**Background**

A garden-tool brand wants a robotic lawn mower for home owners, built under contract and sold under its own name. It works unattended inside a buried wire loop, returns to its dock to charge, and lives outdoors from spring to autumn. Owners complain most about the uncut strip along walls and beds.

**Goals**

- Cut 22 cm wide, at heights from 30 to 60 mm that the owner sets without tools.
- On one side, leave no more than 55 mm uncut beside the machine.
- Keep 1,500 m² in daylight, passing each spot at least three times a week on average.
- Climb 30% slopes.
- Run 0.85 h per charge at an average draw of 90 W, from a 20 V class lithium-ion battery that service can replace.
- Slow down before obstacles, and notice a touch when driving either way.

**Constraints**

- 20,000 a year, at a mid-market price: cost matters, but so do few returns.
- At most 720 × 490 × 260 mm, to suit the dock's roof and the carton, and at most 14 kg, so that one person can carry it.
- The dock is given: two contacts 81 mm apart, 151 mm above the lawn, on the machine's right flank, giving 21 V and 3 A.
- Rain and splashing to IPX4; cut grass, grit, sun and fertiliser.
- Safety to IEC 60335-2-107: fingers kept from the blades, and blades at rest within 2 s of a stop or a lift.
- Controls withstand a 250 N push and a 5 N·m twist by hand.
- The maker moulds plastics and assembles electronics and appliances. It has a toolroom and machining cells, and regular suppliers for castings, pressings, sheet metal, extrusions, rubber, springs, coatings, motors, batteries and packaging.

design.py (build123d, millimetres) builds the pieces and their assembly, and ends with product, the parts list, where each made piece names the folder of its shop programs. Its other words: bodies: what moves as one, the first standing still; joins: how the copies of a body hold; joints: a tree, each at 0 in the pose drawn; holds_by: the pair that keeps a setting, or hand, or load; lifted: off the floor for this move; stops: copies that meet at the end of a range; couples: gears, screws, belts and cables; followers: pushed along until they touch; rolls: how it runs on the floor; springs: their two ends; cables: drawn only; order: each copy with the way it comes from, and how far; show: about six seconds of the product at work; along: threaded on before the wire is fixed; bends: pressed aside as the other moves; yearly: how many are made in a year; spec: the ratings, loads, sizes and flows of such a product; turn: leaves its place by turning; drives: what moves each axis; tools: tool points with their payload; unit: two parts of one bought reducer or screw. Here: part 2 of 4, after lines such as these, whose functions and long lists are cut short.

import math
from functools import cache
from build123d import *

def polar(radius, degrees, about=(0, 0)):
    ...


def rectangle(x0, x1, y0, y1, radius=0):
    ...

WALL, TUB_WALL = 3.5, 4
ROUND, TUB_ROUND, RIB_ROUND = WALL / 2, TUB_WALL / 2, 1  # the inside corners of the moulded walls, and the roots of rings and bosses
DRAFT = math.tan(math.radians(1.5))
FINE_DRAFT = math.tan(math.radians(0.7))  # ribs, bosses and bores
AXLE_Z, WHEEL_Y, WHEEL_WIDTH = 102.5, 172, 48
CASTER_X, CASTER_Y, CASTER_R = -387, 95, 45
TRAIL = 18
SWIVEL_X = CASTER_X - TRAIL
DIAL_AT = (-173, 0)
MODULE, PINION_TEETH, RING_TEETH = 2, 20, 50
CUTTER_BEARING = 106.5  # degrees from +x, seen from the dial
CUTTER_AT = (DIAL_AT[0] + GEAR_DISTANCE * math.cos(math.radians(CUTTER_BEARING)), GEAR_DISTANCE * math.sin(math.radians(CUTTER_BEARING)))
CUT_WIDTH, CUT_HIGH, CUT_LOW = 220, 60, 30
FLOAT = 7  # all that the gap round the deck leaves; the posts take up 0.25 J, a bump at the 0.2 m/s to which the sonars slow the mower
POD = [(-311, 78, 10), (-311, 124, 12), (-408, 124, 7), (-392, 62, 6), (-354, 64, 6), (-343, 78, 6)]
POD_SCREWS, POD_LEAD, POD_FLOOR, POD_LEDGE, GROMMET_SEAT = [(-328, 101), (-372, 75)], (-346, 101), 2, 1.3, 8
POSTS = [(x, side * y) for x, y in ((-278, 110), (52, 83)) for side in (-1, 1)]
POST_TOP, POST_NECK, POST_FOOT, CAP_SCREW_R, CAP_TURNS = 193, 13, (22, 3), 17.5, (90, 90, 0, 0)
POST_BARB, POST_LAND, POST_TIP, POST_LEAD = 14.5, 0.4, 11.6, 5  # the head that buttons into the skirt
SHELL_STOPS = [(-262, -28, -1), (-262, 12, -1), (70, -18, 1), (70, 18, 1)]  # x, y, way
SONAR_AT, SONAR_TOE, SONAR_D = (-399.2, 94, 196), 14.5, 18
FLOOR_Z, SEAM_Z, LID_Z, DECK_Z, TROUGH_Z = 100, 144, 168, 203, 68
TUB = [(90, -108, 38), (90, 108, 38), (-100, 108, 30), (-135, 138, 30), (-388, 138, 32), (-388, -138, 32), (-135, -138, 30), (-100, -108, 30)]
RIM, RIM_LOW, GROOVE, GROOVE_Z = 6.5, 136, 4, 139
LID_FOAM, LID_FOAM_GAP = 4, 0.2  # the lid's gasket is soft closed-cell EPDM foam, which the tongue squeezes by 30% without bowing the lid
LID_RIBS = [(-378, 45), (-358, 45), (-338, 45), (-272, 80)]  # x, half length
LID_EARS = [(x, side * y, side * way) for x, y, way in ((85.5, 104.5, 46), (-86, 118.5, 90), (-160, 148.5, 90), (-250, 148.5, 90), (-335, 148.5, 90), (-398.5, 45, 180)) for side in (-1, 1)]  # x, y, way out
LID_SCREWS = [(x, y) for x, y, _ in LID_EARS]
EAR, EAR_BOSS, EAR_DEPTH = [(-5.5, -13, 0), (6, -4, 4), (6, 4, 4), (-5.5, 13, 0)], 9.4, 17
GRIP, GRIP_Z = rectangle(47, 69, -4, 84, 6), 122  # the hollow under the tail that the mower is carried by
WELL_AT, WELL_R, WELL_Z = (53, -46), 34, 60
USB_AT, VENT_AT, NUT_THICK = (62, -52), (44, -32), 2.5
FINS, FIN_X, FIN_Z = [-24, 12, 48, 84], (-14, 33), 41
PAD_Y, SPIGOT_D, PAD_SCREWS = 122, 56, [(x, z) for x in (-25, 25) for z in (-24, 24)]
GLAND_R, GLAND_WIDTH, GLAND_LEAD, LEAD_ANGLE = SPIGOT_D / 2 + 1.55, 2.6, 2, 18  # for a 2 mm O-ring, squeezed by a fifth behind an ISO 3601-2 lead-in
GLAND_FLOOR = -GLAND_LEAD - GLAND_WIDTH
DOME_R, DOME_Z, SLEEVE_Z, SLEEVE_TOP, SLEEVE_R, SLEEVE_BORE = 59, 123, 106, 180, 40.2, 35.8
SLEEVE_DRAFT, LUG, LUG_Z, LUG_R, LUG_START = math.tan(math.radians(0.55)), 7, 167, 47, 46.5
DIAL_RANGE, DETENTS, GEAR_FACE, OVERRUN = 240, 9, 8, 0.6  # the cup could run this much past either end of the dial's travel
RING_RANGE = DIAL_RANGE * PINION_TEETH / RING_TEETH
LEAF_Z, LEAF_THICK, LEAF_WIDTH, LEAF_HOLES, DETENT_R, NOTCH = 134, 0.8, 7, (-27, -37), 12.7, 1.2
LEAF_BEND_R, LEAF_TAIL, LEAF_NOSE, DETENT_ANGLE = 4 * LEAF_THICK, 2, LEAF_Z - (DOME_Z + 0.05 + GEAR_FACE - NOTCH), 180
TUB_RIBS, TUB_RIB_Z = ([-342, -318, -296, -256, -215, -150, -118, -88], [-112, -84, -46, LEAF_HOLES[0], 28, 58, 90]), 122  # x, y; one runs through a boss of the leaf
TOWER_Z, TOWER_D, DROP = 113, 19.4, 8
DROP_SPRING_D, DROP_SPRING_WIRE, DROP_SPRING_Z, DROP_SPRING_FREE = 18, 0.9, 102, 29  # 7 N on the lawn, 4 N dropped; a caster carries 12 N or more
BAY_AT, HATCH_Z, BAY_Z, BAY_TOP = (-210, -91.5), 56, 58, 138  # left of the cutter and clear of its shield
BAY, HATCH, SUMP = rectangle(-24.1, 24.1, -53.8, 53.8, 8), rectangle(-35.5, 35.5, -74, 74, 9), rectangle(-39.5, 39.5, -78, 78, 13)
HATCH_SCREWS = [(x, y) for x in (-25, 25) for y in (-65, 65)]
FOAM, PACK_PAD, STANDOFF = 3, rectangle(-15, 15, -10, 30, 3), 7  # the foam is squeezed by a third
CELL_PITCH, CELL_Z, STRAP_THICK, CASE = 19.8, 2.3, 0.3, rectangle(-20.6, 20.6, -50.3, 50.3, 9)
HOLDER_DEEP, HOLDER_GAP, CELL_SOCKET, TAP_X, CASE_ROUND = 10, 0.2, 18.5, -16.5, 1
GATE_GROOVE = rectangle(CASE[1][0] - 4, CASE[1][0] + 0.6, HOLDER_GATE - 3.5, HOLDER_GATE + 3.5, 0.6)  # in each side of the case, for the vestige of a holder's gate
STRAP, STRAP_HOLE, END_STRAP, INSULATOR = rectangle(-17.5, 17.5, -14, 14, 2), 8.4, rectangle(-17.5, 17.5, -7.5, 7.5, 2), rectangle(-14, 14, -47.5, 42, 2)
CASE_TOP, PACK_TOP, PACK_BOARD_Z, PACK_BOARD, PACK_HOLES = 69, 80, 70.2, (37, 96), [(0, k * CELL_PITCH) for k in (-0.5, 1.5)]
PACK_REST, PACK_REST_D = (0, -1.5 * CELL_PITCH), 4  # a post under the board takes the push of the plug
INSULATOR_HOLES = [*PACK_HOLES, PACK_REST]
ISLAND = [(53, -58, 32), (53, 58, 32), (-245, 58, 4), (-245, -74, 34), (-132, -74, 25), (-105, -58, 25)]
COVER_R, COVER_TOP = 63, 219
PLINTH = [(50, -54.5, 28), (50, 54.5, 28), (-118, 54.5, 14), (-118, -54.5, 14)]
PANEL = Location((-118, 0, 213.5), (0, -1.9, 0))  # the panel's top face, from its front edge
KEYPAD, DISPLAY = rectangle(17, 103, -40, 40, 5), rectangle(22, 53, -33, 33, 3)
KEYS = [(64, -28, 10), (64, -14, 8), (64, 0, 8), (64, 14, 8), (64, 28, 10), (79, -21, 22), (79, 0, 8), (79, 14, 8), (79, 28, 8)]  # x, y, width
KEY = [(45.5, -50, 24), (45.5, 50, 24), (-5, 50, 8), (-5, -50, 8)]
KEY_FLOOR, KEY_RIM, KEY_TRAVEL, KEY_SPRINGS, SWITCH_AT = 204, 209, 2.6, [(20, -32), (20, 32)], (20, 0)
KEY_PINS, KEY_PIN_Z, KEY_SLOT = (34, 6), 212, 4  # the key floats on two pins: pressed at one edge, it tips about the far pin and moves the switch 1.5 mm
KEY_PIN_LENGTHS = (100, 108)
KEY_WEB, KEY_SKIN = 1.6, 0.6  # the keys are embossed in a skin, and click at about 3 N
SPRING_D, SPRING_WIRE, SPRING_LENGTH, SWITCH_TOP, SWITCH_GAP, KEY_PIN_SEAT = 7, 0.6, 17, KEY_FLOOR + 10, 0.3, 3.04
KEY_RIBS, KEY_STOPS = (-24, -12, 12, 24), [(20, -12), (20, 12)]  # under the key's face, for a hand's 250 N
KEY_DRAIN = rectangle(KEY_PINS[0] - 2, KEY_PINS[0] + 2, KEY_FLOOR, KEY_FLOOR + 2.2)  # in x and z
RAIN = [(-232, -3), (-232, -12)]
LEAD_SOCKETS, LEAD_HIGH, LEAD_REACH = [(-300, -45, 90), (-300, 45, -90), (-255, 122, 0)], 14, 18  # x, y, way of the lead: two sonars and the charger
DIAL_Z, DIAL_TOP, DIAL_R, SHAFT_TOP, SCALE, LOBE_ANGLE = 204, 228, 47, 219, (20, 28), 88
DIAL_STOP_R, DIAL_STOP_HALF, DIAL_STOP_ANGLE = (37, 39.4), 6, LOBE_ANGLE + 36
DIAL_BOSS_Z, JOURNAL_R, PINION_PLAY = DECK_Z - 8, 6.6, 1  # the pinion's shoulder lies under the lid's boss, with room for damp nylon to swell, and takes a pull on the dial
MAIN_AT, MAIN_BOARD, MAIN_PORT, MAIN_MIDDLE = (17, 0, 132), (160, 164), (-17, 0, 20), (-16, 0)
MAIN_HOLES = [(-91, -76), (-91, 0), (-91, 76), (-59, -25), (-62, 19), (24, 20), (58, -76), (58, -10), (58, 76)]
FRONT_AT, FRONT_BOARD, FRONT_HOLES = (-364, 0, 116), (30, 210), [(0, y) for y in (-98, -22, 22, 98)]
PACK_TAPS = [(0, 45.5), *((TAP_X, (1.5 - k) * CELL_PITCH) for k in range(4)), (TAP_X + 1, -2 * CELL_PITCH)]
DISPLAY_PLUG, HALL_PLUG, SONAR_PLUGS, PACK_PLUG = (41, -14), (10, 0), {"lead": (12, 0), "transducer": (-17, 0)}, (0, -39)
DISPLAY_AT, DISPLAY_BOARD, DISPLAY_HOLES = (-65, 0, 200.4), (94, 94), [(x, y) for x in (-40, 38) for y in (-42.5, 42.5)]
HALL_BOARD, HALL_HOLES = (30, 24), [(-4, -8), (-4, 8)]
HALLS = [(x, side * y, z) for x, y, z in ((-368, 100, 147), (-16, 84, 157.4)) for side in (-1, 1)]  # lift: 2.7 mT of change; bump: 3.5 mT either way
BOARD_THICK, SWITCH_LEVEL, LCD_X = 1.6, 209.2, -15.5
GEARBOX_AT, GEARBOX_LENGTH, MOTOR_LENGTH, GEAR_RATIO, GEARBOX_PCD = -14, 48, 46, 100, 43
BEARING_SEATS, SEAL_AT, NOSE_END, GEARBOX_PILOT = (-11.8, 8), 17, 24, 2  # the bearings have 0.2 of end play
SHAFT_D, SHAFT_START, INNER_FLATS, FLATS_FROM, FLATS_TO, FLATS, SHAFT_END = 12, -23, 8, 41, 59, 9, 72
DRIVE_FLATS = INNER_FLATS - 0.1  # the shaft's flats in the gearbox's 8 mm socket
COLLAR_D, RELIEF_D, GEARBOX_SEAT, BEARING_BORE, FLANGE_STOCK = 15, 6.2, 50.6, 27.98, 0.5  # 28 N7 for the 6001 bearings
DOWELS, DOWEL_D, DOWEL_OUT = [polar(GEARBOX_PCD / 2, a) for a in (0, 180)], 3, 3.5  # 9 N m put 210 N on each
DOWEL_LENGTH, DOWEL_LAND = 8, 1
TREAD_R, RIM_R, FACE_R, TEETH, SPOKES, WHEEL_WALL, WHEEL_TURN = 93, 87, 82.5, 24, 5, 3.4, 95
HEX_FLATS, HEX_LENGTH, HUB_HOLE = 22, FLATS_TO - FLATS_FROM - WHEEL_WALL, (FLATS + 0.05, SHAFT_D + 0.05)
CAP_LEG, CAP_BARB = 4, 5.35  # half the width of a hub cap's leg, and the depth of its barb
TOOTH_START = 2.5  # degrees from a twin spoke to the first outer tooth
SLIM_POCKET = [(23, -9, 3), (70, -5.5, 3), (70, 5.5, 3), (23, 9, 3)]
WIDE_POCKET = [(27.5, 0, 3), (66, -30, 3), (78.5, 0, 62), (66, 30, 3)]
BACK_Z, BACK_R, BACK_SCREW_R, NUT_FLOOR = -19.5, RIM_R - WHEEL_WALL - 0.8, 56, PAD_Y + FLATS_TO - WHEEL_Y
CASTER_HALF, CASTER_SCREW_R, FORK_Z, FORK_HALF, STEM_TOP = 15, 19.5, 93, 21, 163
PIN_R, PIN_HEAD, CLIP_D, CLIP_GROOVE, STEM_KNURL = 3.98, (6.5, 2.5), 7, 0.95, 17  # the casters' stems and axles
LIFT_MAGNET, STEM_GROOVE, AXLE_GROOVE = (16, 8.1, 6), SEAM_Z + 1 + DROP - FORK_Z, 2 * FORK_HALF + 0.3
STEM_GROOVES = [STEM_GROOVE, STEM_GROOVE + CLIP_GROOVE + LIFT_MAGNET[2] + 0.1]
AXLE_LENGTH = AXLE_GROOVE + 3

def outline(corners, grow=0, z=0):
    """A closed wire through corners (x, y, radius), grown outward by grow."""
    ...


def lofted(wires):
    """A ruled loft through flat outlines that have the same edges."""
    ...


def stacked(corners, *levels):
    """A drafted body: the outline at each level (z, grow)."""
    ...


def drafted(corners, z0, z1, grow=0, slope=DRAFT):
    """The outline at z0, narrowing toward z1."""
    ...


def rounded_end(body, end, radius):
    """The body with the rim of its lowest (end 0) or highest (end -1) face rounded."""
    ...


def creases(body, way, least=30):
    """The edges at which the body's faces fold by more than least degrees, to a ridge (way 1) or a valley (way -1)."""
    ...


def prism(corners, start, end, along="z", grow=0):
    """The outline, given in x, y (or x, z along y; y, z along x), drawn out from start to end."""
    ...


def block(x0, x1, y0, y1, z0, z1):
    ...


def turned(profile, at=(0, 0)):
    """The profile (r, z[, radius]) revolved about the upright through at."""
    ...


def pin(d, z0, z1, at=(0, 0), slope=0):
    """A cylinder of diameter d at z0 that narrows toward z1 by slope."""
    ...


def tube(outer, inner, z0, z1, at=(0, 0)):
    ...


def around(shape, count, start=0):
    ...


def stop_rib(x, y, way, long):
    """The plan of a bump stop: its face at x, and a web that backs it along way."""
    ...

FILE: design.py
def floor_outline():
    """The pod's plan, drawn in to its ledge."""
    inset, corners = POD_LEDGE + 0.15, []
    for before, (x, y, radius), after in zip(POD[-1:] + POD[:-1], POD, POD[1:] + POD[:1]):
        a, b = (Vector(x, y) - Vector(before[:2])).normalized(), (Vector(after[:2]) - Vector(x, y)).normalized()
        shift = Vector(-a.Y - b.Y, a.X + b.X) * (inset / (1 + a.dot(b)))
        corners.append((x + shift.X, y + shift.Y, radius - math.copysign(inset, a.cross(b).Z)))
    return corners


def make_pod_floor():
    """Bonded to the pod's ledge and bosses, it shuts the board in. The left pod takes it upside down."""
    with BuildPart() as floor:
        add(prism(floor_outline(), 0, POD_FLOOR))
        add([pin(GROMMET_SEAT, 0, POD_FLOOR, POD_LEAD), *(pin(4, 0, POD_FLOOR, at) for at in POD_SCREWS)], mode=Mode.SUBTRACT)
    return floor.part


def make_sonar_sleeve():
    return turned([(7.8, -12), (10.2, -12), (10.2, -3.2), (SONAR_D / 2 + 0.04, -3.2), (SONAR_D / 2 + 0.04, 0), (7.8, 0)])


def make_transducer():
    return pin(16, -12, 0)


def post_hollow(low=0):
    return turned([(0, low), (4.5, low), (4.3, POST_TOP - LID_Z - 3, 2), (0, POST_TOP - LID_Z - 3)])


def make_float_post():
    """Wetted with soapy water, the head's long cone goes through the skirt by hand; its square back carries the chassis when the shell is lifted."""
    high, (foot, thick) = POST_TOP - LID_Z, POST_FOOT
    neck = high + WALL + 0.1
    tip = neck + POST_LAND + POST_LEAD
    with BuildPart() as post:
        add(turned([(0, 0), (foot / 2, 0), (foot / 2, thick), (7.8, thick), (7.8, high - 4), (9.5, high - 1.5), (9.5, high), (POST_NECK / 2, high), (POST_NECK / 2, neck),
                    (POST_BARB / 2, neck), (POST_BARB / 2, neck + POST_LAND), (POST_TIP / 2, tip), (0, tip)]))
        add(post_hollow(), mode=Mode.SUBTRACT)
    return post.part


def make_post_cap():
    """It stands on the lid, and squeezes the post's foot by a tenth."""
    foot, thick = POST_FOOT
    with BuildPart() as cap:
        add(pin(foot + 5.4, 0, thick + 2.2, slope=DRAFT))
        add(drafted(rectangle(-CAP_SCREW_R - 5, CAP_SCREW_R + 5, -5, 5, 4.5), 0, thick))
        add([pin(foot + 0.6, 0, thick - 0.3, slope=DRAFT), pin(17, 0, thick + 3, slope=-DRAFT)], mode=Mode.SUBTRACT)
        add(around(pin(4, 0, thick, (CAP_SCREW_R, 0)), 2), mode=Mode.SUBTRACT)
    return cap.part


# ---------------------------------------------------------------- chassis

def pad_place(side):
    """The face of a drive's pad, z outward along the axle."""
    return Location((0, side * PAD_Y, AXLE_Z), (-90 * side, 0, 0))


def bay_place(z=0):
    """The battery bay lies lengthwise, with the pack's plug at the rear."""
    return Location((*BAY_AT, z), (0, 0, 90))


def bay_room(depth=0):
    """The battery bay, open below, or with depth the outside of its wall."""
    return bay_place() * stacked(BAY, (BAY_Z - 10, depth + 1.1), (BAY_TOP + depth, depth))


def ear_places():
    return [Location((x, y, SEAM_Z), (0, 0, way)) for x, y, way in LID_EARS]


def cap_screws():
    return [polar(CAP_SCREW_R, turn + a, at) for at, turn in zip(POSTS, CAP_TURNS) for a in (0, 180)]


@cache
def tub_body(depth=0):
    """The tub's outside, or with depth the room in it."""
    floor = [(-420, FLOOR_Z), (-36, FLOOR_Z, 4), (-33, TROUGH_Z, 10), (33, TROUGH_Z, 10), (36, FLOOR_Z, 4), (120, FLOOR_Z), (120, 200), (-420, 200)]
    with BuildPart() as body:
        add(drafted(TUB, SEAM_Z + depth, 50, depth * DRAFT - depth))
        add(prism(floor, -200, 200, "y", -depth), mode=Mode.INTERSECT)
        add(turned([(0, WELL_Z + depth), (WELL_R - 1 - depth, WELL_Z + depth, 5 - depth), (WELL_R - depth, FLOOR_Z + 5), (0, FLOOR_Z + 5)], WELL_AT))
        add(pin(2 * (DOME_R - TUB_WALL + depth) + 1, 90, DOME_Z - TUB_WALL + depth, CUTTER_AT, DRAFT), mode=Mode.SUBTRACT)
        add(bay_place() * drafted(SUMP, FLOOR_Z + 5, BAY_Z + depth, -depth))
        add([bay_room(depth), stacked(GRIP, (FLOOR_Z - 2, depth + 0.6), (GRIP_Z + depth, depth))], mode=Mode.SUBTRACT)
    return body.part


def tub_room():
    """The room in the tub, with the inside corners of the walls rounded."""
    room = tub_body(TUB_WALL)
    return room.fillet(TUB_ROUND, [edge for edge in creases(room, 1) if (edge @ 0.5).Z < SEAM_Z])


def tub_boss(at, top, d=7, pilot=2.3, deep=12):
    """A screw boss that stands on the tub's floor, and its hole."""
    return pin(d + 2 * FINE_DRAFT * (top - 60), 60, top, at, FINE_DRAFT) & tub_body(TUB_WALL / 2), pin(pilot + 0.1, top, top - deep, at, 0.009)


def tub_ribs():
    """A grid on the floor ahead of the drives."""
    with BuildPart() as ribs:
        add([drafted(rectangle(x - 1.4, x + 1.4, -150, 150), FLOOR_Z, TUB_RIB_Z, 0, FINE_DRAFT) for x in TUB_RIBS[0]])
        add([drafted(rectangle(TUB_RIBS[0][0], TUB_RIBS[0][-1], y - 1.4, y + 1.4), FLOOR_Z, TUB_RIB_Z, 0, FINE_DRAFT) for y in TUB_RIBS[1]])
        add(tub_body(TUB_WALL / 2), mode=Mode.INTERSECT)
        add([pin(26, FLOOR_Z, SEAM_Z, DIAL_AT, -DRAFT), pin(2 * DOME_R - TUB_WALL, FLOOR_Z, SEAM_Z, CUTTER_AT), bay_place() * prism(SUMP, FLOOR_Z, SEAM_Z, grow=-1.5)], mode=Mode.SUBTRACT)
    return ribs.part


def tub_ear():
    """A lid screw's boss, tied to the rim by a plate and to the wall by a gusset."""
    with BuildPart() as ear:
        add(prism([(-13, 0), (0, 0), (0, 1 - EAR_DEPTH), (-13, -EAR_DEPTH - 12)], -3, 3, "y"))
        add(drafted(rectangle(-20, 5, -2, 2), 0, -2 * EAR_DEPTH, 0, FINE_DRAFT), mode=Mode.INTERSECT)
        add([drafted(EAR, 0, -TUB_WALL), pin(EAR_BOSS, 0, -EAR_DEPTH, slope=DRAFT)])
    return ear.part


def pad_bore():
    """The seat of a flange's spigot, and the gland of its O-ring; both edges of the lead-in are rounded."""
    r, mouth = SPIGOT_D / 2, GLAND_R + GLAND_LEAD * math.tan(math.radians(LEAD_ANGLE))
    gland = [(GLAND_R, GLAND_FLOOR), (GLAND_R, -GLAND_LEAD, 1), (mouth, 0, 0.4), (mouth + 0.6, 0), (mouth + 0.6, 1)]
    return turned([(0, -21), (r + 0.05, -21), (r + 0.25, GLAND_FLOOR), *gland, (0, 1)])

def make_tub():
    bosses = [tub_boss((MAIN_AT[0] + x, y), MAIN_AT[2], 6, deep=26) for x, y in MAIN_HOLES] + [tub_boss((FRONT_AT[0] + x, y), FRONT_AT[2], 6.4) for x, y in FRONT_HOLES]
    bosses += [tub_boss((DIAL_AT[0] - DETENT_R, y), LEAF_Z, 6, deep=26) for y in LEAF_HOLES]
    slot = [(-LUG / 2 - 0.15, LUG_Z - CUT_HIGH + CUT_LOW - OVERRUN), (LUG / 2 + 0.15, LUG_Z - CUT_HIGH + CUT_LOW - OVERRUN), (LUG / 2 + 0.6, 185), (-LUG / 2 - 0.6, 185)]
    sleeve = [(SLEEVE_BORE, SLEEVE_Z), (SLEEVE_BORE + 2.6, SLEEVE_Z), (SLEEVE_BORE + 2.8, DOME_Z - TUB_WALL), (SLEEVE_R + 2, DOME_Z - TUB_WALL), (SLEEVE_R + 2, DOME_Z), (SLEEVE_R, DOME_Z, RIB_ROUND),
              (SLEEVE_R - SLEEVE_DRAFT * (SLEEVE_TOP - DOME_Z), SLEEVE_TOP), (SLEEVE_BORE + SLEEVE_DRAFT * (SLEEVE_TOP - SLEEVE_Z), SLEEVE_TOP)]
    with BuildPart() as tub:
        add(tub_body().fillet(TUB_ROUND, creases(tub_body(), -1)))
        add(drafted(TUB, SEAM_Z, RIM_LOW, RIM) - prism(TUB, FLOOR_Z, LID_Z, grow=-TUB_WALL / 2))
        add([place * tub_ear() for place in ear_places()])
        for side in (-1, 1):
            y = side * CASTER_Y
            add(drafted([(-392, y - 26), (-392, y + 12), (SWIVEL_X - 11, y + 11, 10), (SWIVEL_X - 11, y - 11, 10)] if side > 0 else
                        [(-392, y + 26), (-392, y - 12), (SWIVEL_X - 11, y - 11, 10), (SWIVEL_X - 11, y + 11, 10)], SEAM_Z, SEAM_Z - TUB_WALL))
            add(pin(TOWER_D, SEAM_Z, TOWER_Z, (SWIVEL_X, y), FINE_DRAFT))
            add([drafted(rectangle(SWIVEL_X, -385, y + dy - 1.4, y + dy + 1.4), SEAM_Z - 1, TOWER_Z + 2, 0, FINE_DRAFT) for dy in (-5.5, 5.5)])
            add(pad_place(side) * pin(SPIGOT_D + 8.4, -17, 0, slope=FINE_DRAFT))
            add([pad_place(side) * pin(9.4, -17, 0, at, FINE_DRAFT) for at in PAD_SCREWS])
        fin = prism([(FIN_X[0], TROUGH_Z + 10), (FIN_X[0] + 0.6, FIN_Z, 5), (FIN_X[1] - 0.6, FIN_Z, 5), (FIN_X[1], TROUGH_Z + 10)], -100, 100, "y")
        add([drafted(rectangle(-50, 50, y - 1.7, y + 1.7), TROUGH_Z + 10, FIN_Z - 1, 0, FINE_DRAFT) & fin for y in FINS])
        add(tub_room(), mode=Mode.SUBTRACT)
        add(stacked(TUB, (GROOVE_Z, GROOVE - 0.1), (SEAM_Z + 1, GROOVE)) - stacked(TUB, (GROOVE_Z - 1, 0.1), (SEAM_Z + 2, -0.05)), mode=Mode.SUBTRACT)
        # cutter guide
        add(pin(2 * SLEEVE_BORE + 4, 110, 130, CUTTER_AT), mode=Mode.SUBTRACT)
        add(turned(sleeve, CUTTER_AT))
        add([Pos(*CUTTER_AT) * cut for cut in around(prism(slot, 30, 45, "x"), 3, LUG_START)], mode=Mode.SUBTRACT)
        add(turned([(0, FLOOR_Z + 1), (8.4, FLOOR_Z + 1), (8, DOME_Z), (4.95, DOME_Z), (4.8, DOME_Z + 15), (4.3, DOME_Z + 16), (0, DOME_Z + 16)], DIAL_AT))
        add(turned([(0, FLOOR_Z - 1), (5.4, FLOOR_Z - 1), (5, DOME_Z - TUB_WALL), (2.2, DOME_Z - TUB_WALL), (2, DOME_Z + 13), (0, DOME_Z + 13)], DIAL_AT), mode=Mode.SUBTRACT)
        # ribs, bosses and holes
        add(tub_ribs())
        add([boss for boss, _ in bosses] + [bay_place(BAY_Z) * pin(10.4, 1, 12, at, DRAFT) for at in HATCH_SCREWS])
        add([hole for _, hole in bosses], mode=Mode.SUBTRACT)
        add([bay_place(BAY_Z) * turned([(0, -1), (2.5, -1), (2.5, 6), (2.15, 6), (2.1, 9.5), (0, 9.5)], at) for at in HATCH_SCREWS], mode=Mode.SUBTRACT)
        add([pin(3.5, SEAM_Z, SEAM_Z - 14.5, at, 0.009) for at in LID_SCREWS], mode=Mode.SUBTRACT)
        bore = [(0, TOWER_Z), (5, TOWER_Z), (5, TOWER_Z + 8), (4.5, TOWER_Z + 8), (4.7, SEAM_Z - 8), (5, SEAM_Z - 8), (5, SEAM_Z), (0, SEAM_Z)]
        add([turned(bore, (SWIVEL_X, side * CASTER_Y)) for side in (-1, 1)], mode=Mode.SUBTRACT)
        add([bay_place(BAY_TOP) * pin(25, -1, TUB_WALL + 1, PACK_PLUG), pin(20.3, WELL_Z - 1, WELL_Z + 5, USB_AT), pin(10.3, WELL_Z - 1, WELL_Z + 5, VENT_AT)], mode=Mode.SUBTRACT)
        for side in (-1, 1):
            add(pad_place(side) * pad_bore(), mode=Mode.SUBTRACT)
            add([pad_place(side) * pin(3.5, 0, -13.5, at, 0.009) for at in PAD_SCREWS], mode=Mode.SUBTRACT)
    return tub.part


def make_lid_gasket():
    with BuildPart() as gasket:
        add(prism(TUB, 0, LID_FOAM, grow=GROOVE - LID_FOAM_GAP))
        add(prism(TUB, 0, LID_FOAM, grow=LID_FOAM_GAP), mode=Mode.SUBTRACT)
    return gasket.part


@cache
def lid_body(depth=0):
    """The lid's outside, or with depth the room under it."""
    scoop = [(0, DECK_Z - depth), (DIAL_R + 2.5 + depth, DECK_Z - depth), (DIAL_R + 3.5 + depth, 210 - depth / 2, depth / 2), (DIAL_R + 17 + depth, COVER_TOP + 2 - depth / 2), (0, COVER_TOP + 2 - depth / 2)]
    cover = turned([(0, 160), (COVER_R + 1.5 - depth, 160), (COVER_R - depth, 210 - depth / 2, 8 - depth), (COVER_R - 8 - depth / 2, COVER_TOP - depth, 8 - depth), (0, COVER_TOP - depth)], CUTTER_AT)
    with BuildPart() as body:
        add(stacked(TUB, (SEAM_Z - depth, -depth + depth * DRAFT), (LID_Z - 3 - depth / 2, -0.6 - depth), (LID_Z - depth, -3.5 - depth / 2)))
        add(stacked(ISLAND, (160, 1.2 - depth), (DECK_Z - 2 - depth * 0.7, -depth), (DECK_Z - depth, -2 - depth * 0.7)))
        add(cover - turned(scoop, DIAL_AT))
        add(drafted(PLINTH, 195, 225, 0.5 - depth * 0.7) & PANEL * block(-20, 200, -80, 80, -40, -depth))
        add(stacked(KEY, (KEY_FLOOR - depth, 1.1 + depth * 0.6), (225, 1.4 + depth * 0.7)), mode=Mode.SUBTRACT)
    return body.part


def lid_outside():
    """The lid on its flange, with the inside corners rounded; at the plinth's foot the deck leaves room for a small radius only."""
    body = (lid_body() + drafted(TUB, SEAM_Z, SEAM_Z + WALL, RIM)).solid()
    foot = lambda point: abs(point.Z - DECK_Z) < 0.01 and point.X > PLINTH[2][0] - 1
    body = body.fillet(ROUND, [edge for edge in creases(body, -1) if not foot(edge @ 0.5)])
    return body.fillet(0.6, creases(body, -1))


def lid_room():
    """The room under the lid, with the inside corners under the panel, at the top of the dial's scoop and round the key's well rounded."""
    room = lid_body(WALL)
    high = [edge for edge in creases(room, 1) if (edge @ 0.5).Z > KEY_RIM]
    room = room.fillet(ROUND, [edge for edge in high if (edge @ 0.5).X > PLINTH[2][0] or edge.geom_type == GeomType.CIRCLE])
    return room.fillet(0.9, [edge for edge in creases(room, 1) if abs((edge @ 0.5).Z - KEY_FLOOR + WALL) < 0.01])


def dial_stop(turn, way, root, tip):
    """The rib under the dial (way 0), or a rib of the deck that it butts on; a hand's torque ends here and spares the gears."""
    middle = way * (2 * DIAL_STOP_HALF - 0.1)
    return Rot(0, 0, DIAL_STOP_ANGLE + turn) * drafted(rectangle(*DIAL_STOP_R, middle - DIAL_STOP_HALF, middle + DIAL_STOP_HALF), root, tip, 0, FINE_DRAFT)


def key_pin_places():
    return [Location((x, length / 2, KEY_PIN_Z), (90, 0, 0)) for x, length in zip(KEY_PINS, KEY_PIN_LENGTHS)]


def key_outline(x, y, wide):
    return rectangle(x - 4.5, x + 4.5, y - wide / 2, y + wide / 2, 2)


def make_lid():
    x, y, z = DISPLAY_AT
    hanging = [((x + px, y + py), z + BOARD_THICK, 6.4, 2.3, 8.6) for px, py in DISPLAY_HOLES]
    hanging += [((hx + px, hy + py), hz + BOARD_THICK, 5.2, 1.8, 6.5) for hx, hy, hz in HALLS for px, py in HALL_HOLES]
    cap_boss = [(0, LID_Z - 14), (3.65, LID_Z - 14), (3.95, LID_Z - WALL, RIB_ROUND), (5.2, LID_Z - WALL), (5.2, LID_Z - 1), (0, LID_Z - 1)]
    with BuildPart() as lid:
        add(lid_outside())
        add([place * drafted(EAR, 0, WALL) for place in ear_places()])
        add([drafted(stop_rib(sx - way * FLOAT, sy, -way, 14), LID_Z - 1, 186, 0.1, 0.009) for sx, sy, way in SHELL_STOPS])
        add([Pos(*DIAL_AT) * dial_stop(turn, way, DECK_Z - 1, DECK_Z + 5) for turn, way in ((0, -1), (DIAL_RANGE, 1))])
        add([drafted(rectangle(x - 1.2, x + 1.2, -half, half), LID_Z - 1, LID_Z + 7, 0, DRAFT) for x, half in LID_RIBS])
        add(prism([polar(5, a, CUTTER_AT) for a in (30, 150, 270)], COVER_TOP - 1, COVER_TOP + 0.6))
        add(lid_room(), mode=Mode.SUBTRACT)
        add(stacked(TUB, (SEAM_Z, GROOVE - 0.7), (GROOVE_Z + 2.8, GROOVE - 0.9)) - stacked(TUB, (SEAM_Z + 1, 0.6), (GROOVE_Z + 2, 1)))
        # the ring that holds down the cam and stops the cup, with a gap for the cutter's lead
        root = COVER_TOP - WALL
        keeper = turned([(41.6, SLEEVE_TOP + OVERRUN), (44, SLEEVE_TOP + OVERRUN), (44.4, root, RIB_ROUND), (46, root), (46, 220), (39.6, 220), (39.6, root), (41.2, root, RIB_ROUND)], CUTTER_AT)
        add((keeper & lid_body(WALL / 2)) - drafted(rectangle(CUTTER_AT[0], 0, CUTTER_AT[1] - 16, CUTTER_AT[1] + 6), 170, 225))
        add([pin(d + 2 * FINE_DRAFT * (225 - low), 225, low, at, FINE_DRAFT) & lid_body(WALL / 2) for at, low, d, _, _ in hanging])
        add([pin(pilot, low, low + deep, at) for at, low, _, pilot, deep in hanging], mode=Mode.SUBTRACT)
        add([turned(cap_boss, at) for at in cap_screws()] + [pin(7.4, DECK_Z - 1, DECK_Z - 8, at, DRAFT) for at in RAIN] + [pin(22, DECK_Z - 1, DIAL_BOSS_Z, DIAL_AT, DRAFT)])
        add([pin(2.9, LID_Z, LID_Z - 11.5, at, 0.009) for at in cap_screws()] + [pin(3.06, DECK_Z - 9, DECK_Z + 1, at) for at in RAIN], mode=Mode.SUBTRACT)
        add(turned([(0, DIAL_BOSS_Z - 1), (JOURNAL_R + 0.25, DIAL_BOSS_Z - 1), (JOURNAL_R + 0.15, DECK_Z - 2.8), (JOURNAL_R + 1.65, DECK_Z - 2.8), (JOURNAL_R + 1.65, DECK_Z + 1), (0, DECK_Z + 1)], DIAL_AT), mode=Mode.SUBTRACT)
        add([pin(4.6, SEAM_Z - 1, SEAM_Z + 4, at) for at in LID_SCREWS] + [pin(8.2, LID_Z - 4, LID_Z + 1, at[:2]) for at in LEAD_SOCKETS], mode=Mode.SUBTRACT)
        # panel
        add(PANEL * prism(KEYPAD, -1, 1, grow=0.2), mode=Mode.SUBTRACT)
        add([PANEL * prism(DISPLAY, -5, 1, grow=-2.5), *(PANEL * prism(key_outline(*key), -5, 1, grow=KEY_WEB) for key in KEYS)], mode=Mode.SUBTRACT)
        add([pin(SPRING_D - 2 * SPRING_WIRE - 0.4, KEY_FLOOR - 1, KEY_FLOOR + 4, at, 0.1) for at in KEY_SPRINGS])
        add([pin(12.2, KEY_FLOOR - 4, KEY_FLOOR + 1, SWITCH_AT), *(place * pin(KEY_PIN_SEAT, -10, 118) for place in key_pin_places())], mode=Mode.SUBTRACT)
        add([prism(KEY_DRAIN, side * (KEY[1][1] - 6), side * 56, "y") for side in (-1, 1)], mode=Mode.SUBTRACT)
    return lid.part


def make_keypad():
    with BuildPart() as keypad:
        add(prism(KEYPAD, -1, 0.2))
        add(prism(DISPLAY, -2, 1, grow=0.1), mode=Mode.SUBTRACT)
        for x, y, wide in KEYS:
            key = key_outline(x, y, wide)
            add(drafted(key, 0.2, 0.8, 0, 0.6))
            add([drafted(key, -1, 0.2 - KEY_SKIN, KEY_WEB, 0.3), drafted(key, 0.2 - KEY_SKIN, 0.8 - KEY_SKIN, -0.5, 0.6)], mode=Mode.SUBTRACT)
            add(pin(3, 0.8 - KEY_SKIN, SWITCH_LEVEL - (PANEL * Pos(x, y)).position.Z, (x, y), DRAFT))
    return keypad.part


def make_display_window():
    with BuildPart() as window:
        add(prism(DISPLAY, 0, 1))
    return window.part


def make_lcd():
    """It lies flat on the board; its own six pins are soldered through it, and are left out."""
    with BuildPart() as lcd:
        Box(34, 68, 7, align=(Align.CENTER, Align.CENTER, Align.MIN))
        with Locations((0, 0, 7)):
            Box(27, 61, 0.6, mode=Mode.SUBTRACT)
    return lcd.part


def key_slot(x):
    """The slot for a key pin, in x and z; the springs hold its lower end against the pin."""
    return rectangle(x - 1.65, x + 1.65, KEY_PIN_Z - 1.52, KEY_PIN_Z + 1.52 + KEY_SLOT, 1.6)


def make_stop_key():
    top = Location((20, 0, 229), (0, -2.5, 0))
    body = lambda depth: stacked(KEY, (KEY_RIM - depth, -depth), (219.5 - depth / 3, -0.2 - depth), (232 - depth / 3, -7.5 - depth)) & top * block(-50, 50, -60, 60, -40, -depth)
    with BuildPart() as key:
        add(body(0))
        add(rounded_end(body(2.4), -1, 1.2), mode=Mode.SUBTRACT)
        add([pin(3.4, 227.5, KEY_FLOOR + KEY_TRAVEL, at, 0.009) for at in KEY_STOPS])
        add([turned([(0, 227.5), (3.6, 227.5), (3.5, KEY_FLOOR + SPRING_LENGTH), (2.7, KEY_FLOOR + SPRING_LENGTH), (2.4, KEY_FLOOR + SPRING_LENGTH - 4), (0, KEY_FLOOR + SPRING_LENGTH - 4)], at) for at in KEY_SPRINGS])
        add([pin(3, KEY_FLOOR + 10, 226.6, at) for at in KEY_SPRINGS], mode=Mode.SUBTRACT)
        add([drafted(rectangle(-10, 50, y - 0.75, y + 0.75), 230, KEY_PIN_Z + KEY_SLOT + 2, 0, 0.009) & body(1.2) for y in KEY_RIBS])
        add(drafted(rectangle(SWITCH_AT[0] - 0.75, SWITCH_AT[0] + 0.75, KEY_RIBS[0], KEY_RIBS[3]), 227.5, SWITCH_TOP + 1.5, 0, 0.009))
        add(pin(4, 227.5, SWITCH_TOP + SWITCH_GAP, SWITCH_AT, DRAFT))
        add([prism(key_slot(x), -60, 60, "y") for x in KEY_PINS], mode=Mode.SUBTRACT)
    return key.part


def make_key_spring():
    return tube(SPRING_D, SPRING_D - 2 * SPRING_WIRE, 0, SPRING_LENGTH)


def make_stop_switch():
    return turned([(0, -14), (6, -14), (6, 0), (7.5, 0), (7.5, 2), (4, 4.5), (2.05, 4.5), (2.05, -4.4), (0, -4.4)])


def make_switch_plunger():
    return turned([(0, -2), (2, -2), (2, SWITCH_TOP - KEY_FLOOR, 1.8), (0, SWITCH_TOP - KEY_FLOOR)])


# ---------------------------------------------------------------- battery

def make_battery_hatch():
    with BuildPart() as hatch:
        add(drafted(HATCH, 0, -WALL))
        add(stacked(BAY, (-WALL + 0.5, -1), (-WALL - 3, -1.2)) - stacked(BAY, (-WALL, -3.4), (-WALL - 4, -3.2)))
        add([block(-22.5, 22.5, y - 1, y + 1, -WALL - 3, -1) for y in (-25, 0, 25)])
        add([pin(STANDOFF, 0, BAY_Z - HATCH_Z, at) for at in HATCH_SCREWS])  # the screws clamp on these, not on the gasket
        add([pin(4.5, -5, 3, at) for at in HATCH_SCREWS], mode=Mode.SUBTRACT)
    return hatch.part


def make_hatch_gasket():
    with BuildPart() as gasket:
        add(prism(HATCH, 0, FOAM, grow=-1))
        add([prism(BAY, 0, FOAM, grow=1.5), *(pin(STANDOFF + 0.6, 0, FOAM, at) for at in HATCH_SCREWS)], mode=Mode.SUBTRACT)
    return gasket.part


def make_pack_pad():
    with BuildPart() as pad:
        add(prism(PACK_PAD, 0, FOAM))
    return pad.part


def make_battery_case():
    with BuildPart() as case:
        add(rounded_end(stacked(CASE, (0, 2), (CASE_TOP, 2.65)), 0, CASE_ROUND + 2))
        add(rounded_end(stacked(CASE, (2, 0), (CASE_TOP, 0.63)), 0, CASE_ROUND), mode=Mode.SUBTRACT)
        add(around(rounded_end(stacked(GATE_GROOVE, (2, 0), (CASE_TOP, 0.63)), 0, 0.4), 2), mode=Mode.SUBTRACT)
    return case.part


def cell_holder(plus_rows, grow, bosses=(), rests=()):
    """Its face is at z = 0. The sockets keep the cans 1.4 apart, and a lip covers the can's shoulder round each plus pole."""
    gaps, high = [(k - 1.5) * CELL_PITCH for k in range(4)], PACK_BOARD_Z - (CELL_Z + 65 - HOLDER_GAP)
    with BuildPart() as holder:
        add(drafted(CASE, 0, -HOLDER_DEEP, grow, 0.0095))
        for k in range(5):
            for at in ((side * CELL_PITCH / 2, (k - 2) * CELL_PITCH) for side in (-1, 1)):
                add([pin(CELL_SOCKET, -1 if k in plus_rows else 0, -HOLDER_DEEP, at, -0.0095), pin(9, 0, -2, at)], mode=Mode.SUBTRACT)
        add([pin(6, -4.5 if (0, y) in bosses else -1.5 if (0, y) in rests else 0, -HOLDER_DEEP, (0, y), -0.0095) for y in gaps], mode=Mode.SUBTRACT)
        ways = [(side * TAP_X, y) for side in (-1, 1) for y in gaps] + [(0, side * PACK_TAPS[0][1]) for side in (-1, 1)]
        add([pin(2.2, 0, -HOLDER_DEEP, at, -0.0095) for at in ways], mode=Mode.SUBTRACT)  # for the leads from the lower straps
        for at in bosses:
            add(pin(5.2, 0, high, at, DRAFT))
            add(pin(1.8, high, high - 6.2, at), mode=Mode.SUBTRACT)
        for at in rests:
            add(pin(PACK_REST_D, 0, high, at, DRAFT))
    return holder.part


def make_lower_holder():
    return cell_holder((1, 3), -0.15)


def make_upper_holder():
    return cell_holder((0, 2, 4), 0.45, PACK_HOLES, [PACK_REST])


def make_battery_cover():
    with BuildPart() as cover:
        add(rounded_end(drafted(CASE, CASE_TOP, PACK_TOP, 2.65), -1, CASE_ROUND + 2))
        add(drafted(CASE, CASE_TOP, CASE_TOP - 1.5, 0.57))
        add(rounded_end(drafted(CASE, CASE_TOP - 1.5, PACK_TOP - 2, -0.3, FINE_DRAFT), -1, CASE_ROUND), mode=Mode.SUBTRACT)
        add([drafted(rectangle(side * 19.1, side * 21, y - 0.9, y + 0.9), PACK_TOP - 1, CELL_Z + 65.05 - HOLDER_GAP, 0, FINE_DRAFT) for side in (-1, 1) for y in (-1.5 * CELL_PITCH, 1.5 * CELL_PITCH)])
        add(Pos(*PACK_PLUG) * prism(rectangle(-11, 11, -6.5, 5, 1), PACK_TOP - 3, PACK_TOP + 1), mode=Mode.SUBTRACT)  # for a JST VH plug, 5 ways
    return cover.part


def make_cell_strap():
    with BuildPart() as strap:
        add(prism(STRAP, 0, STRAP_THICK))
        Cylinder(STRAP_HOLE / 2, 2, mode=Mode.SUBTRACT)
    return strap.part


def make_pack_insulator():
    with BuildPart() as sheet:
        add(prism(INSULATOR, 0, STRAP_THICK))
        add([pin(6, 0, STRAP_THICK, at) for at in INSULATOR_HOLES], mode=Mode.SUBTRACT)
    return sheet.part


def make_end_strap():
    with BuildPart() as strap:
        add(prism(END_STRAP, 0, STRAP_THICK))
    return strap.part


# ---------------------------------------------------------------- drives, wheels and casters

def two_flats(d, across, z0, z1, slope=0):
    return pin(d, z0, z1, slope=slope) & drafted(rectangle(-across / 2, across / 2, -d, d), z0, z1, 0, slope)


def make_gearbox():
    end = GEARBOX_AT - GEARBOX_LENGTH
    with BuildPart() as gearbox:
        add(turned([(6.1, end), (21, end), (21, GEARBOX_AT - 8), (25, GEARBOX_AT - 8), (25, GEARBOX_AT), (13.95, GEARBOX_AT), (13.95, GEARBOX_AT + GEARBOX_PILOT), (11.5, GEARBOX_AT + GEARBOX_PILOT),
                    (11.5, GEARBOX_AT), (10.1, GEARBOX_AT), (10.1, end + 20), (6.1, end + 20)]))
        add([pin(3, GEARBOX_AT - 8, GEARBOX_AT, polar(GEARBOX_PCD / 2, a)) for a in (45, 135, 225, 315)], mode=Mode.SUBTRACT)
        add([pin(DOWEL_D, GEARBOX_AT + DOWEL_OUT - DOWEL_LENGTH, GEARBOX_AT, at) for at in DOWELS], mode=Mode.SUBTRACT)
    return gearbox.part


def make_gearbox_carrier():
    with BuildPart() as carrier:
        add(pin(20, GEARBOX_AT - GEARBOX_LENGTH + 20.1, GEARBOX_AT))
        add(two_flats(SHAFT_D + 0.05, INNER_FLATS + 0.05, SHAFT_START - 0.5, GEARBOX_AT), mode=Mode.SUBTRACT)
    return carrier.part


def make_gearbox_dowel():
    """A diamond pin: its lands take the torque, and it is relieved toward the gearbox's pilot, which does the centring."""
    r, land = DOWEL_D / 2, DOWEL_LAND / 2
    with BuildPart() as dowel:
        add(pin(DOWEL_D, DOWEL_OUT - DOWEL_LENGTH, 0))
        add(pin(DOWEL_D, 0, DOWEL_OUT) & prism([(0.8 * r, 0), (land, r), (0, 2 * r), (-land, r), (-0.8 * r, 0), (-land, -r), (0, -2 * r), (land, -r)], 0, DOWEL_OUT))
    return dowel.part


def make_wheel_motor():
    top = GEARBOX_AT - GEARBOX_LENGTH
    end = top - MOTOR_LENGTH
    return turned([(0, end), (19, end), (20, end + 7), (21, end + 7), (21, top), (2.55, top), (2.55, top - 5), (11.3, top - 5), (11.3, end + 10), (0, end + 10)])


def make_wheel_rotor():
    top = GEARBOX_AT - GEARBOX_LENGTH
    end = top - MOTOR_LENGTH
    return turned([(0, end + 10.2), (11, end + 10.2), (11, top - 5.2), (2.5, top - 5.2), (2.5, top + 0.2), (6, top + 0.2), (6, top + 19.9), (0, top + 19.9)])


def flange_casting(stock=0):
    """The drive flange; stock is what the lathe takes from the gearbox seat and the bores."""
    low, seat = GEARBOX_AT - FLANGE_STOCK, BEARING_SEATS[1] + 8
    taper = stock * 1.6
    with BuildPart() as flange:
        add(drafted(rectangle(-32, 32, -31, 31, 7), 0, 4, 0, 0.05))
        add(pin(SPIGOT_D, 0, low, slope=0.025))
        add(pin(2 * GLAND_R - 0.3, 0, -GLAND_LEAD, slope=0.05))  # this step pushes the O-ring past the tub's lead-in
        add(turned([(0, GEARBOX_AT + 4), (24.6, GEARBOX_AT + 4), (25.3, 5), (0, 5)]), mode=Mode.SUBTRACT)
        add(turned([(0, GEARBOX_AT + 3), (18.4, GEARBOX_AT + 3), (17.3, seat + 3, 1.5), (14.4, seat + 4, 1), (14.2, NOSE_END, 1), (0, NOSE_END)]))
        add([Rot(0, 0, a) * lofted([outline(rectangle(16, end, -half, half), 0, z) for z, end, half in ((GEARBOX_AT + 3, 26, 1.6), (4, 26, 1.2), (17, 17.8, 0.9))]) for a in (0, 90, 180, 270)])
        add([pin(7.6, GEARBOX_AT + 3, GEARBOX_AT + 6.5, at, 0.05) for at in DOWELS])
        lead = [(GEARBOX_SEAT / 2, low), (GEARBOX_SEAT / 2, GEARBOX_AT), (14.5, GEARBOX_AT), (BEARING_BORE / 2, GEARBOX_AT + 0.5)] if not stock else [(14 - stock * 0.6, low)]
        add(turned([(0, low), *lead, (BEARING_BORE / 2 - taper - stock * 0.4, seat - stock), (11 - stock * 0.6, seat - stock), (11 - stock * 1.2, SEAL_AT + 5 - stock), (7.1, SEAL_AT + 5 - stock), (7, NOSE_END), (0, NOSE_END)]), mode=Mode.SUBTRACT)
        add([pin(4.9, 5, -1, at, 0.04) for at in PAD_SCREWS] + [pin(3.7, GEARBOX_AT + 5, GEARBOX_AT - 1, polar(GEARBOX_PCD / 2, a), 0.04) for a in (45, 135, 225, 315)], mode=Mode.SUBTRACT)
        if not stock:
            add([turned([(0, low), (DOWEL_D / 2 + 0.01, low), (DOWEL_D / 2 + 0.01, GEARBOX_AT + DOWEL_OUT + 0.5), (0, GEARBOX_AT + DOWEL_OUT + 1.4)], at) for at in DOWELS], mode=Mode.SUBTRACT)
    return flange.part


def make_drive_flange():
    return flange_casting()


def make_wheel_shaft():
    """Seats for two 6001 bearings, flats for gearbox and wheel, and an M8 thread."""
    r, collar = SHAFT_D / 2, (BEARING_SEATS[0] + 8, BEARING_SEATS[1])
    with BuildPart() as shaft:
        add(turned([(0, SHAFT_START), (r - 0.5, SHAFT_START), (r, SHAFT_START + 0.5), (r, collar[0]), (COLLAR_D / 2, collar[0]), (COLLAR_D / 2, collar[1]), (r, collar[1]), (r, FLATS_TO - 0.5),
                    (r - 0.5, FLATS_TO), (RELIEF_D / 2, FLATS_TO), (RELIEF_D / 2, FLATS_TO + 2), (4, FLATS_TO + 2), (4, SHAFT_END - 1), (3, SHAFT_END), (0, SHAFT_END)]))
        add(around(block(DRIVE_FLATS / 2, 8, -8, 8, SHAFT_START, GEARBOX_AT + 0.5), 2) + around(block(FLATS / 2, 8, -8, 8, FLATS_FROM, FLATS_TO), 2), mode=Mode.SUBTRACT)
    return shaft.part


def make_shaft_seal():
    return turned([(11, 0), (11, 5), (7, 5), (6, 2), (6, 1), (7.5, 1), (8, 3.8), (9.8, 3.8), (9.8, 0)])

@cache
def wheel_blank(depth=0):
    """The wheel with its back filled in, or with depth the room in it."""
    half = WHEEL_WIDTH / 2
    step = [(RIM_R - 0.4, half - 3), (FACE_R, half - 3), (FACE_R, half)] if not depth else [(RIM_R - 0.4 - depth, half - 3 - depth), (FACE_R - depth, half - 3 - depth), (FACE_R - depth - 0.1, half - depth)]
    pockets = lambda corners, start: around(stacked(corners, (half - 9 - depth, depth - 1.8), (half - 7.5 - depth / 2, depth - 0.7), (half - 0.8, depth - 0.3), (half + 0.2, depth + 0.6)), SPOKES, start)
    with BuildPart() as blank:
        add(turned([(0, 3 - half - depth), (RIM_R - depth, 3 - half - depth), *step, (0, half - depth)]))
        add(pockets(SLIM_POCKET, 0), mode=Mode.SUBTRACT)
        add(pockets(WIDE_POCKET, 180 / SPOKES), mode=Mode.SUBTRACT)
        if depth:
            add(pin(45, half, NUT_FLOOR - depth, slope=DRAFT), mode=Mode.SUBTRACT)
        else:
            add(around(drafted(rectangle(RIM_R - 2, RIM_R + 1.2, -2, 2), 3 - half, half - 3, 0, 0.01), TEETH // 2))
    return blank.part


def hexagon(across):
    return [polar(across / math.sqrt(3), 60 * k) for k in range(6)]


def hub_casting(stock=0):
    """The wheel's hub; stock is what the broach takes from its hole."""
    across, along = (size / 2 for size in HUB_HOLE)
    with BuildPart() as hub:
        add(drafted([(x, y, 1) for x, y in hexagon(HEX_FLATS + 0.28)], 0, HEX_LENGTH, 0, 0.0095))
        add(drafted(rectangle(-across, across, -along, along, 2 * stock), 0, HEX_LENGTH, -stock, stock / 15), mode=Mode.SUBTRACT)
    return hub.part


def make_wheel_hub():
    return hub_casting()


def make_wheel():
    half, hub = WHEEL_WIDTH / 2, PAD_Y + FLATS_FROM - WHEEL_Y
    pocket = [(0, NUT_FLOOR), (19.35, NUT_FLOOR), (19.5, half - 4.9), (19, half - 4.9), (19, half - 2), (19.5, half), (0, half)]
    with BuildPart() as rib:
        add(prism([(14, hub), (26, BACK_Z), (RIM_R, BACK_Z), (RIM_R, half), (14, half)], -2, 2, "y"))
        add(drafted(rectangle(0, 100, -1.3, 1.3), half, BACK_Z - 1, 0, 0.01), mode=Mode.INTERSECT)
        add(pin(6.1, half - 10.5, BACK_Z, (BACK_SCREW_R, 0), 0.01))
        add(pin(2.4, BACK_Z, BACK_Z + 24, (BACK_SCREW_R, 0), 0.01), mode=Mode.SUBTRACT)
    with BuildPart() as room:
        add(wheel_blank(WHEEL_WALL))
        add([pin(HEX_FLATS + 9, NUT_FLOOR - 1, hub, slope=FINE_DRAFT), *around(rib.part, SPOKES, 180 / SPOKES)], mode=Mode.SUBTRACT)
    with BuildPart() as wheel:
        add(wheel_blank())
        add(room.part, mode=Mode.SUBTRACT)
        add([turned(pocket), pin(SHAFT_D + 0.2, hub, NUT_FLOOR), drafted(hexagon(HEX_FLATS + 0.38), hub, hub + HEX_LENGTH, 0, 0.0095)], mode=Mode.SUBTRACT)
    return wheel.part


def make_tread():
    half, tip = WHEEL_WIDTH / 2, AXLE_Z - 0.02
    tooth = [(TREAD_R - 1.5, -5), (tip, -1.5, 0.8), (tip, 1.5, 0.8), (TREAD_R - 1.5, 5)]
    with BuildPart() as tread:
        add(turned([(RIM_R - 3, -half), (TREAD_R - 0.4, -half), (TREAD_R, 0), (TREAD_R - 0.4, half), (FACE_R, half), (FACE_R, half - 3), (RIM_R - 3, half - 3)]))
        add(around(drafted(tooth, 0, half, 0, 0.012), TEETH, TOOTH_START))
        add(around(drafted(tooth, 0, -half, 0, 0.012), TEETH, TOOTH_START + 180 / TEETH))
        add(wheel_blank(), mode=Mode.SUBTRACT)
    return tread.part


def make_wheel_back():
    with BuildPart() as back:
        add(turned([(9, BACK_Z), (BACK_R, BACK_Z), (BACK_R - 0.1, BACK_Z - WALL), (9, BACK_Z - WALL)]))
        add([pin(3.3, BACK_Z - WALL, BACK_Z, polar(BACK_SCREW_R, a)) for a in range(180 // SPOKES, 360, 360 // SPOKES)], mode=Mode.SUBTRACT)
    return back.part


def make_hub_cap():
    """A skirt centres it, and two legs snap in with 25 N and are prised out with 50."""
    leg = [(17.6, 0), (18.9, 0), (18.9, 0.5 - CAP_BARB), (19.4, -CAP_BARB), (19.4, -5.8), (18.5, -8), (17.7, -8)]
    with BuildPart() as cap:
        add(turned([(0, 4), (19.8, 4, 1), (21.97, 1), (22, 0), (18.9, 0), (18.75, -5), (17.3, -5), (17.1, 1.8), (0, 1.8)]))
        add(drafted(rectangle(-CAP_LEG - 2, CAP_LEG + 2, -30, 30), -9, 0), mode=Mode.SUBTRACT)
        add(turned(leg) & drafted(rectangle(-CAP_LEG, CAP_LEG, -30, 30), 0, -9, 0, FINE_DRAFT))
    return cap.part


def make_caster_half():
    r, high = CASTER_R, CASTER_HALF
    with BuildPart() as half:
        add(turned([(9, 0), (r, 0), (r - 0.03, 1.5), (r - 0.8, high - 5, 8), (r - 4.5, high, 3), (33.5, high), (33, 6), (27.3, 6), (26.8, high - 1), (13.5, high - 1), (13, high), (11.03, high), (10.963, high - 7), (9.2, high - 7)]))
        add([Rot(0, 0, 270 + 120 * k) * drafted(rectangle(25, 35, -6, 6), 5, high - 1) for k in range(3)])
        add(turned([(13.6, -1), (r - 2.6, -1), (r - 3.2, high - 6), (r - 6, high - 2.5), (36, high - 2.5), (35.5, 3.5), (24.8, 3.5), (24.3, high - 3.5), (13.8, high - 3.5)]), mode=Mode.SUBTRACT)
        add([Rot(0, 0, 270 + 120 * k) * drafted(rectangle(23, 37, -3.5, 3.5), 3, high - 3.6) for k in range(3)], mode=Mode.SUBTRACT)
        add([pin(d, high - 2, 0, polar(CASTER_SCREW_R, a + 120 * k), FINE_DRAFT) for k in range(3) for a, d in ((90, 8.6), (270, 6.6))])
        add([turned([(0, -1), (1.6, -1), (1.7, 10), (3, 10), (3.1, high), (0, high)], polar(CASTER_SCREW_R, 90 + 120 * k)) for k in range(3)], mode=Mode.SUBTRACT)
        add([pin(2.4, 0, high - 3.5, polar(CASTER_SCREW_R, 270 + 120 * k), 0.009) for k in range(3)], mode=Mode.SUBTRACT)
    return half.part


def fork_moulding(bore, slope):
    """The fork with its stem bore as given."""
    top, gap = FORK_Z + 4, CASTER_HALF + 1.6
    side = [(-11, top), (-10.8, FORK_Z - 3), (TRAIL - 8.5, CASTER_R - 12, 11), (TRAIL + 12, CASTER_R - 12, 11), (TRAIL + 12.8, top)]
    with BuildPart() as fork:
        add(prism(side, -30, 30, "y"))
        add(prism([(-FORK_HALF - 0.5, top), (0.2 - FORK_HALF, 25), (FORK_HALF - 0.2, 25), (FORK_HALF + 0.5, top)], -40, 40, "x"), mode=Mode.INTERSECT)
        add(prism([(0.35 - gap, FORK_Z, 2), (-gap - 0.3, 25), (gap + 0.3, 25), (gap - 0.35, FORK_Z, 2)], -40, 40, "x"), mode=Mode.SUBTRACT)
        add(pin(15.4, top, TOWER_Z - 1, slope=FINE_DRAFT))
        add([Rot(0, 0, a) * lofted([outline(rectangle(5, end, -half, half), 0, z) for z, end, half in ((top, far, 1.4), (DROP_SPRING_Z, 9.6, 1.2))]) for a, far in ((0, 15), (90, 19), (180, 10.6), (270, 19))])  # the spring's seat
        add([pin(bore, FORK_Z, TOWER_Z, slope=slope), Location((TRAIL, 30, CASTER_R), (90, 0, 0)) * pin(8.1, 0, 60)], mode=Mode.SUBTRACT)
    return fork.part


def make_caster_fork():
    return fork_moulding(8, 0)


def make_caster_spring():
    return tube(DROP_SPRING_D, DROP_SPRING_D - 2 * DROP_SPRING_WIRE, 0, TOWER_Z - DROP_SPRING_Z)


def clevis_pin(length, grooves, knurled=0):
    """A headed pin with grooves for DIN 6799 clips."""
    shank = [(PIN_R + 0.05, 0), (PIN_R + 0.05, knurled), (PIN_R, knurled + 0.2)] if knurled else [(PIN_R, 0)]
    with BuildPart() as part:
        add(turned([(0, -PIN_HEAD[1]), (PIN_HEAD[0], -PIN_HEAD[1], 0.5), (PIN_HEAD[0], 0), *shank, (PIN_R, length - 0.5), (PIN_R - 0.48, length), (0, length)]))
        add([tube(10, CLIP_D, z, z + CLIP_GROOVE) for z in grooves], mode=Mode.SUBTRACT)
    return part.part


def make_caster_stem():
    return clevis_pin(STEM_TOP - FORK_Z, STEM_GROOVES, STEM_KNURL)


def make_caster_axle():
    return clevis_pin(AXLE_LENGTH, [AXLE_GROOVE])


# ---------------------------------------------------------------- cutter and height setting

def gear(teeth, z0, z1, backlash=0.15):
    """A 20 degree involute spur gear with a tooth on +x."""
    pitch, pressure = MODULE * teeth / 2, math.radians(20)
    base, root, tip = pitch * math.cos(pressure), pitch - 1.25 * MODULE, pitch + MODULE
    involute = lambda r: math.tan(math.acos(min(base / r, 1))) - math.acos(min(base / r, 1))
    half = lambda r: math.degrees((math.pi * MODULE / 2 - backlash) / (2 * pitch) + involute(pitch) - involute(r))
    radii = [max(base, root) + (tip - max(base, root)) * k / 4 for k in range(5)]
    edges = []
    for a in (360 * k / teeth for k in range(teeth)):
        at = lambda r, way: Vector(*polar(r, a + way * half(r)), z0)
        edges += [Edge.make_line(at(root, -1), at(base, -1))] * (base > root) + [Edge.make_spline([at(r, -1) for r in radii]), Edge.make_line(at(tip, -1), at(tip, 1))]
        edges += [Edge.make_spline([at(r, 1) for r in radii[::-1]])] + [Edge.make_line(at(base, 1), at(root, 1))] * (base > root)
        edges.append(Edge.make_three_point_arc(at(root, 1), (*polar(root, a + 180 / teeth), z0), (*polar(root, a + 360 / teeth - half(root)), z0)))
    return Solid.extrude(Face(Wire(edges)), (0, 0, z1 - z0))


def make_cam_ring():
    """Three ramps, each between two posts that bear on the lid's ring. A lug lies on +x, at the top of its ramp."""
    low, bore = DOME_Z + 0.05, SLEEVE_R + 0.2
    rise = (CUT_HIGH - CUT_LOW) / RING_RANGE
    sink = LUG / 2 * (math.hypot(1, math.degrees(rise) / bore) - 1)
    side = math.degrees(math.asin((LUG / 2 + 1.6) / (bore - 0.3)))
    angles = [-side + (RING_RANGE + 2 * side) * k / 10 for k in range(11)]
    lean = lambda a: 0.012 * (2 * (a + side) / (RING_RANGE + 2 * side) - 1) * 60
    sections = [Rot(0, 0, a) * Pos(0, 0, LUG_Z - sink - a * rise) * Wire.make_polygon([(36, 0, 0), (50, 0, 0), (50, lean(a), 60), (36, lean(a), 60)]) for a in angles]
    with BuildPart() as ring:
        add(Rot(0, 0, CUTTER_BEARING + 180 + 180 / RING_TEETH - LUG_START) * gear(RING_TEETH, low, low + GEAR_FACE))
        add(pin(2 * bore + 8, low + GEAR_FACE, SLEEVE_TOP - 0.1, slope=SLEEVE_DRAFT))
        add([pin(2 * bore, low, SLEEVE_TOP, slope=SLEEVE_DRAFT), pin(2 * (SLEEVE_R + RIB_ROUND), low, low + 2 * RIB_ROUND, slope=1)], mode=Mode.SUBTRACT)
        add(turned([(bore + 2.4, low), (bore + 5, low), (bore + 4.8, low + 5.4), (bore + 2.6, low + 5.4)]), mode=Mode.SUBTRACT)
        add(around(Solid.make_loft(sections), 3), mode=Mode.SUBTRACT)
    return ring.part


def make_pinion():
    low, top, notch_r = DOME_Z + 0.05, DOME_Z + 0.05 + GEAR_FACE, LEAF_BEND_R + LEAF_THICK + 0.05
    with BuildPart() as pinion:
        add(Rot(0, 0, CUTTER_BEARING) * gear(PINION_TEETH, low, top))
        add(turned([(0, top), (8.7, top), (7.9, DIAL_BOSS_Z - PINION_PLAY), (JOURNAL_R + 0.1, DIAL_BOSS_Z - PINION_PLAY), (JOURNAL_R - 0.05, DECK_Z + 2), (6.05, DECK_Z + 3.5),
                    (5.92, SHAFT_TOP - 0.6), (5.4, SHAFT_TOP), (0, SHAFT_TOP)]))
        add(around(drafted(rectangle(4.5, 12, -10, 10), SHAFT_TOP, SHAFT_TOP - 9, 0, 0.01), 2), mode=Mode.SUBTRACT)
        add(turned([(0, low), (5.6, low), (5.1, low + 0.5), (4.3, DECK_Z), (3, DECK_Z + 1.5), (0, DECK_Z + 1.5)]), mode=Mode.SUBTRACT)
        add(turned([(8, low), (15.2, low), (15, low + 4.6), (8.2, low + 4.6)]), mode=Mode.SUBTRACT)
        add(pin(2.9, SHAFT_TOP, SHAFT_TOP - 12.5, slope=0.009), mode=Mode.SUBTRACT)
        add(around(Location((DETENT_R - LEAF_WIDTH / 2 - 0.4, 0, top + notch_r - NOTCH), (0, 90, 0)) * pin(2 * notch_r, 0, LEAF_WIDTH + 0.8), DETENTS, DETENT_ANGLE), mode=Mode.SUBTRACT)
    return pinion.part


def leaf_line():
    """The distance along x from the leaf's first bend to its nose and the length of its sloping leg, for a nose on x = 0 that lies LEAF_NOSE below the flat."""
    c, outer = math.sqrt(0.5), LEAF_BEND_R + LEAF_THICK
    leg = (LEAF_NOSE - (LEAF_BEND_R + outer) * (1 - c)) / c
    return (LEAF_BEND_R + outer + leg) * c, leg


def make_detent_leaf():
    """As it sits, pressing with 6 N."""
    start, leg = leaf_line()
    with BuildPart() as leaf:
        with BuildSketch(Plane.XZ):
            with BuildLine():
                flat = Line((LEAF_HOLES[1] - 5, LEAF_THICK / 2), (-start, LEAF_THICK / 2))
                down = JernArc(flat @ 1, flat % 1, LEAF_BEND_R + LEAF_THICK / 2, -45)
                slope = PolarLine(down @ 1, leg, direction=down % 1)
                nose = JernArc(slope @ 1, slope % 1, LEAF_BEND_R + LEAF_THICK / 2, 90)
                PolarLine(nose @ 1, LEAF_TAIL, direction=nose % 1)
                offset(amount=LEAF_THICK / 2, side=Side.BOTH, kind=Kind.INTERSECTION)
            make_face()
        extrude(amount=LEAF_WIDTH / 2, both=True)
        add([block(-70, LEAF_HOLES[1] - 5, -5, 5, -1, 1), *(pin(3.2, -1, 1, (x, 0)) for x in LEAF_HOLES)], mode=Mode.SUBTRACT)
    return leaf.part
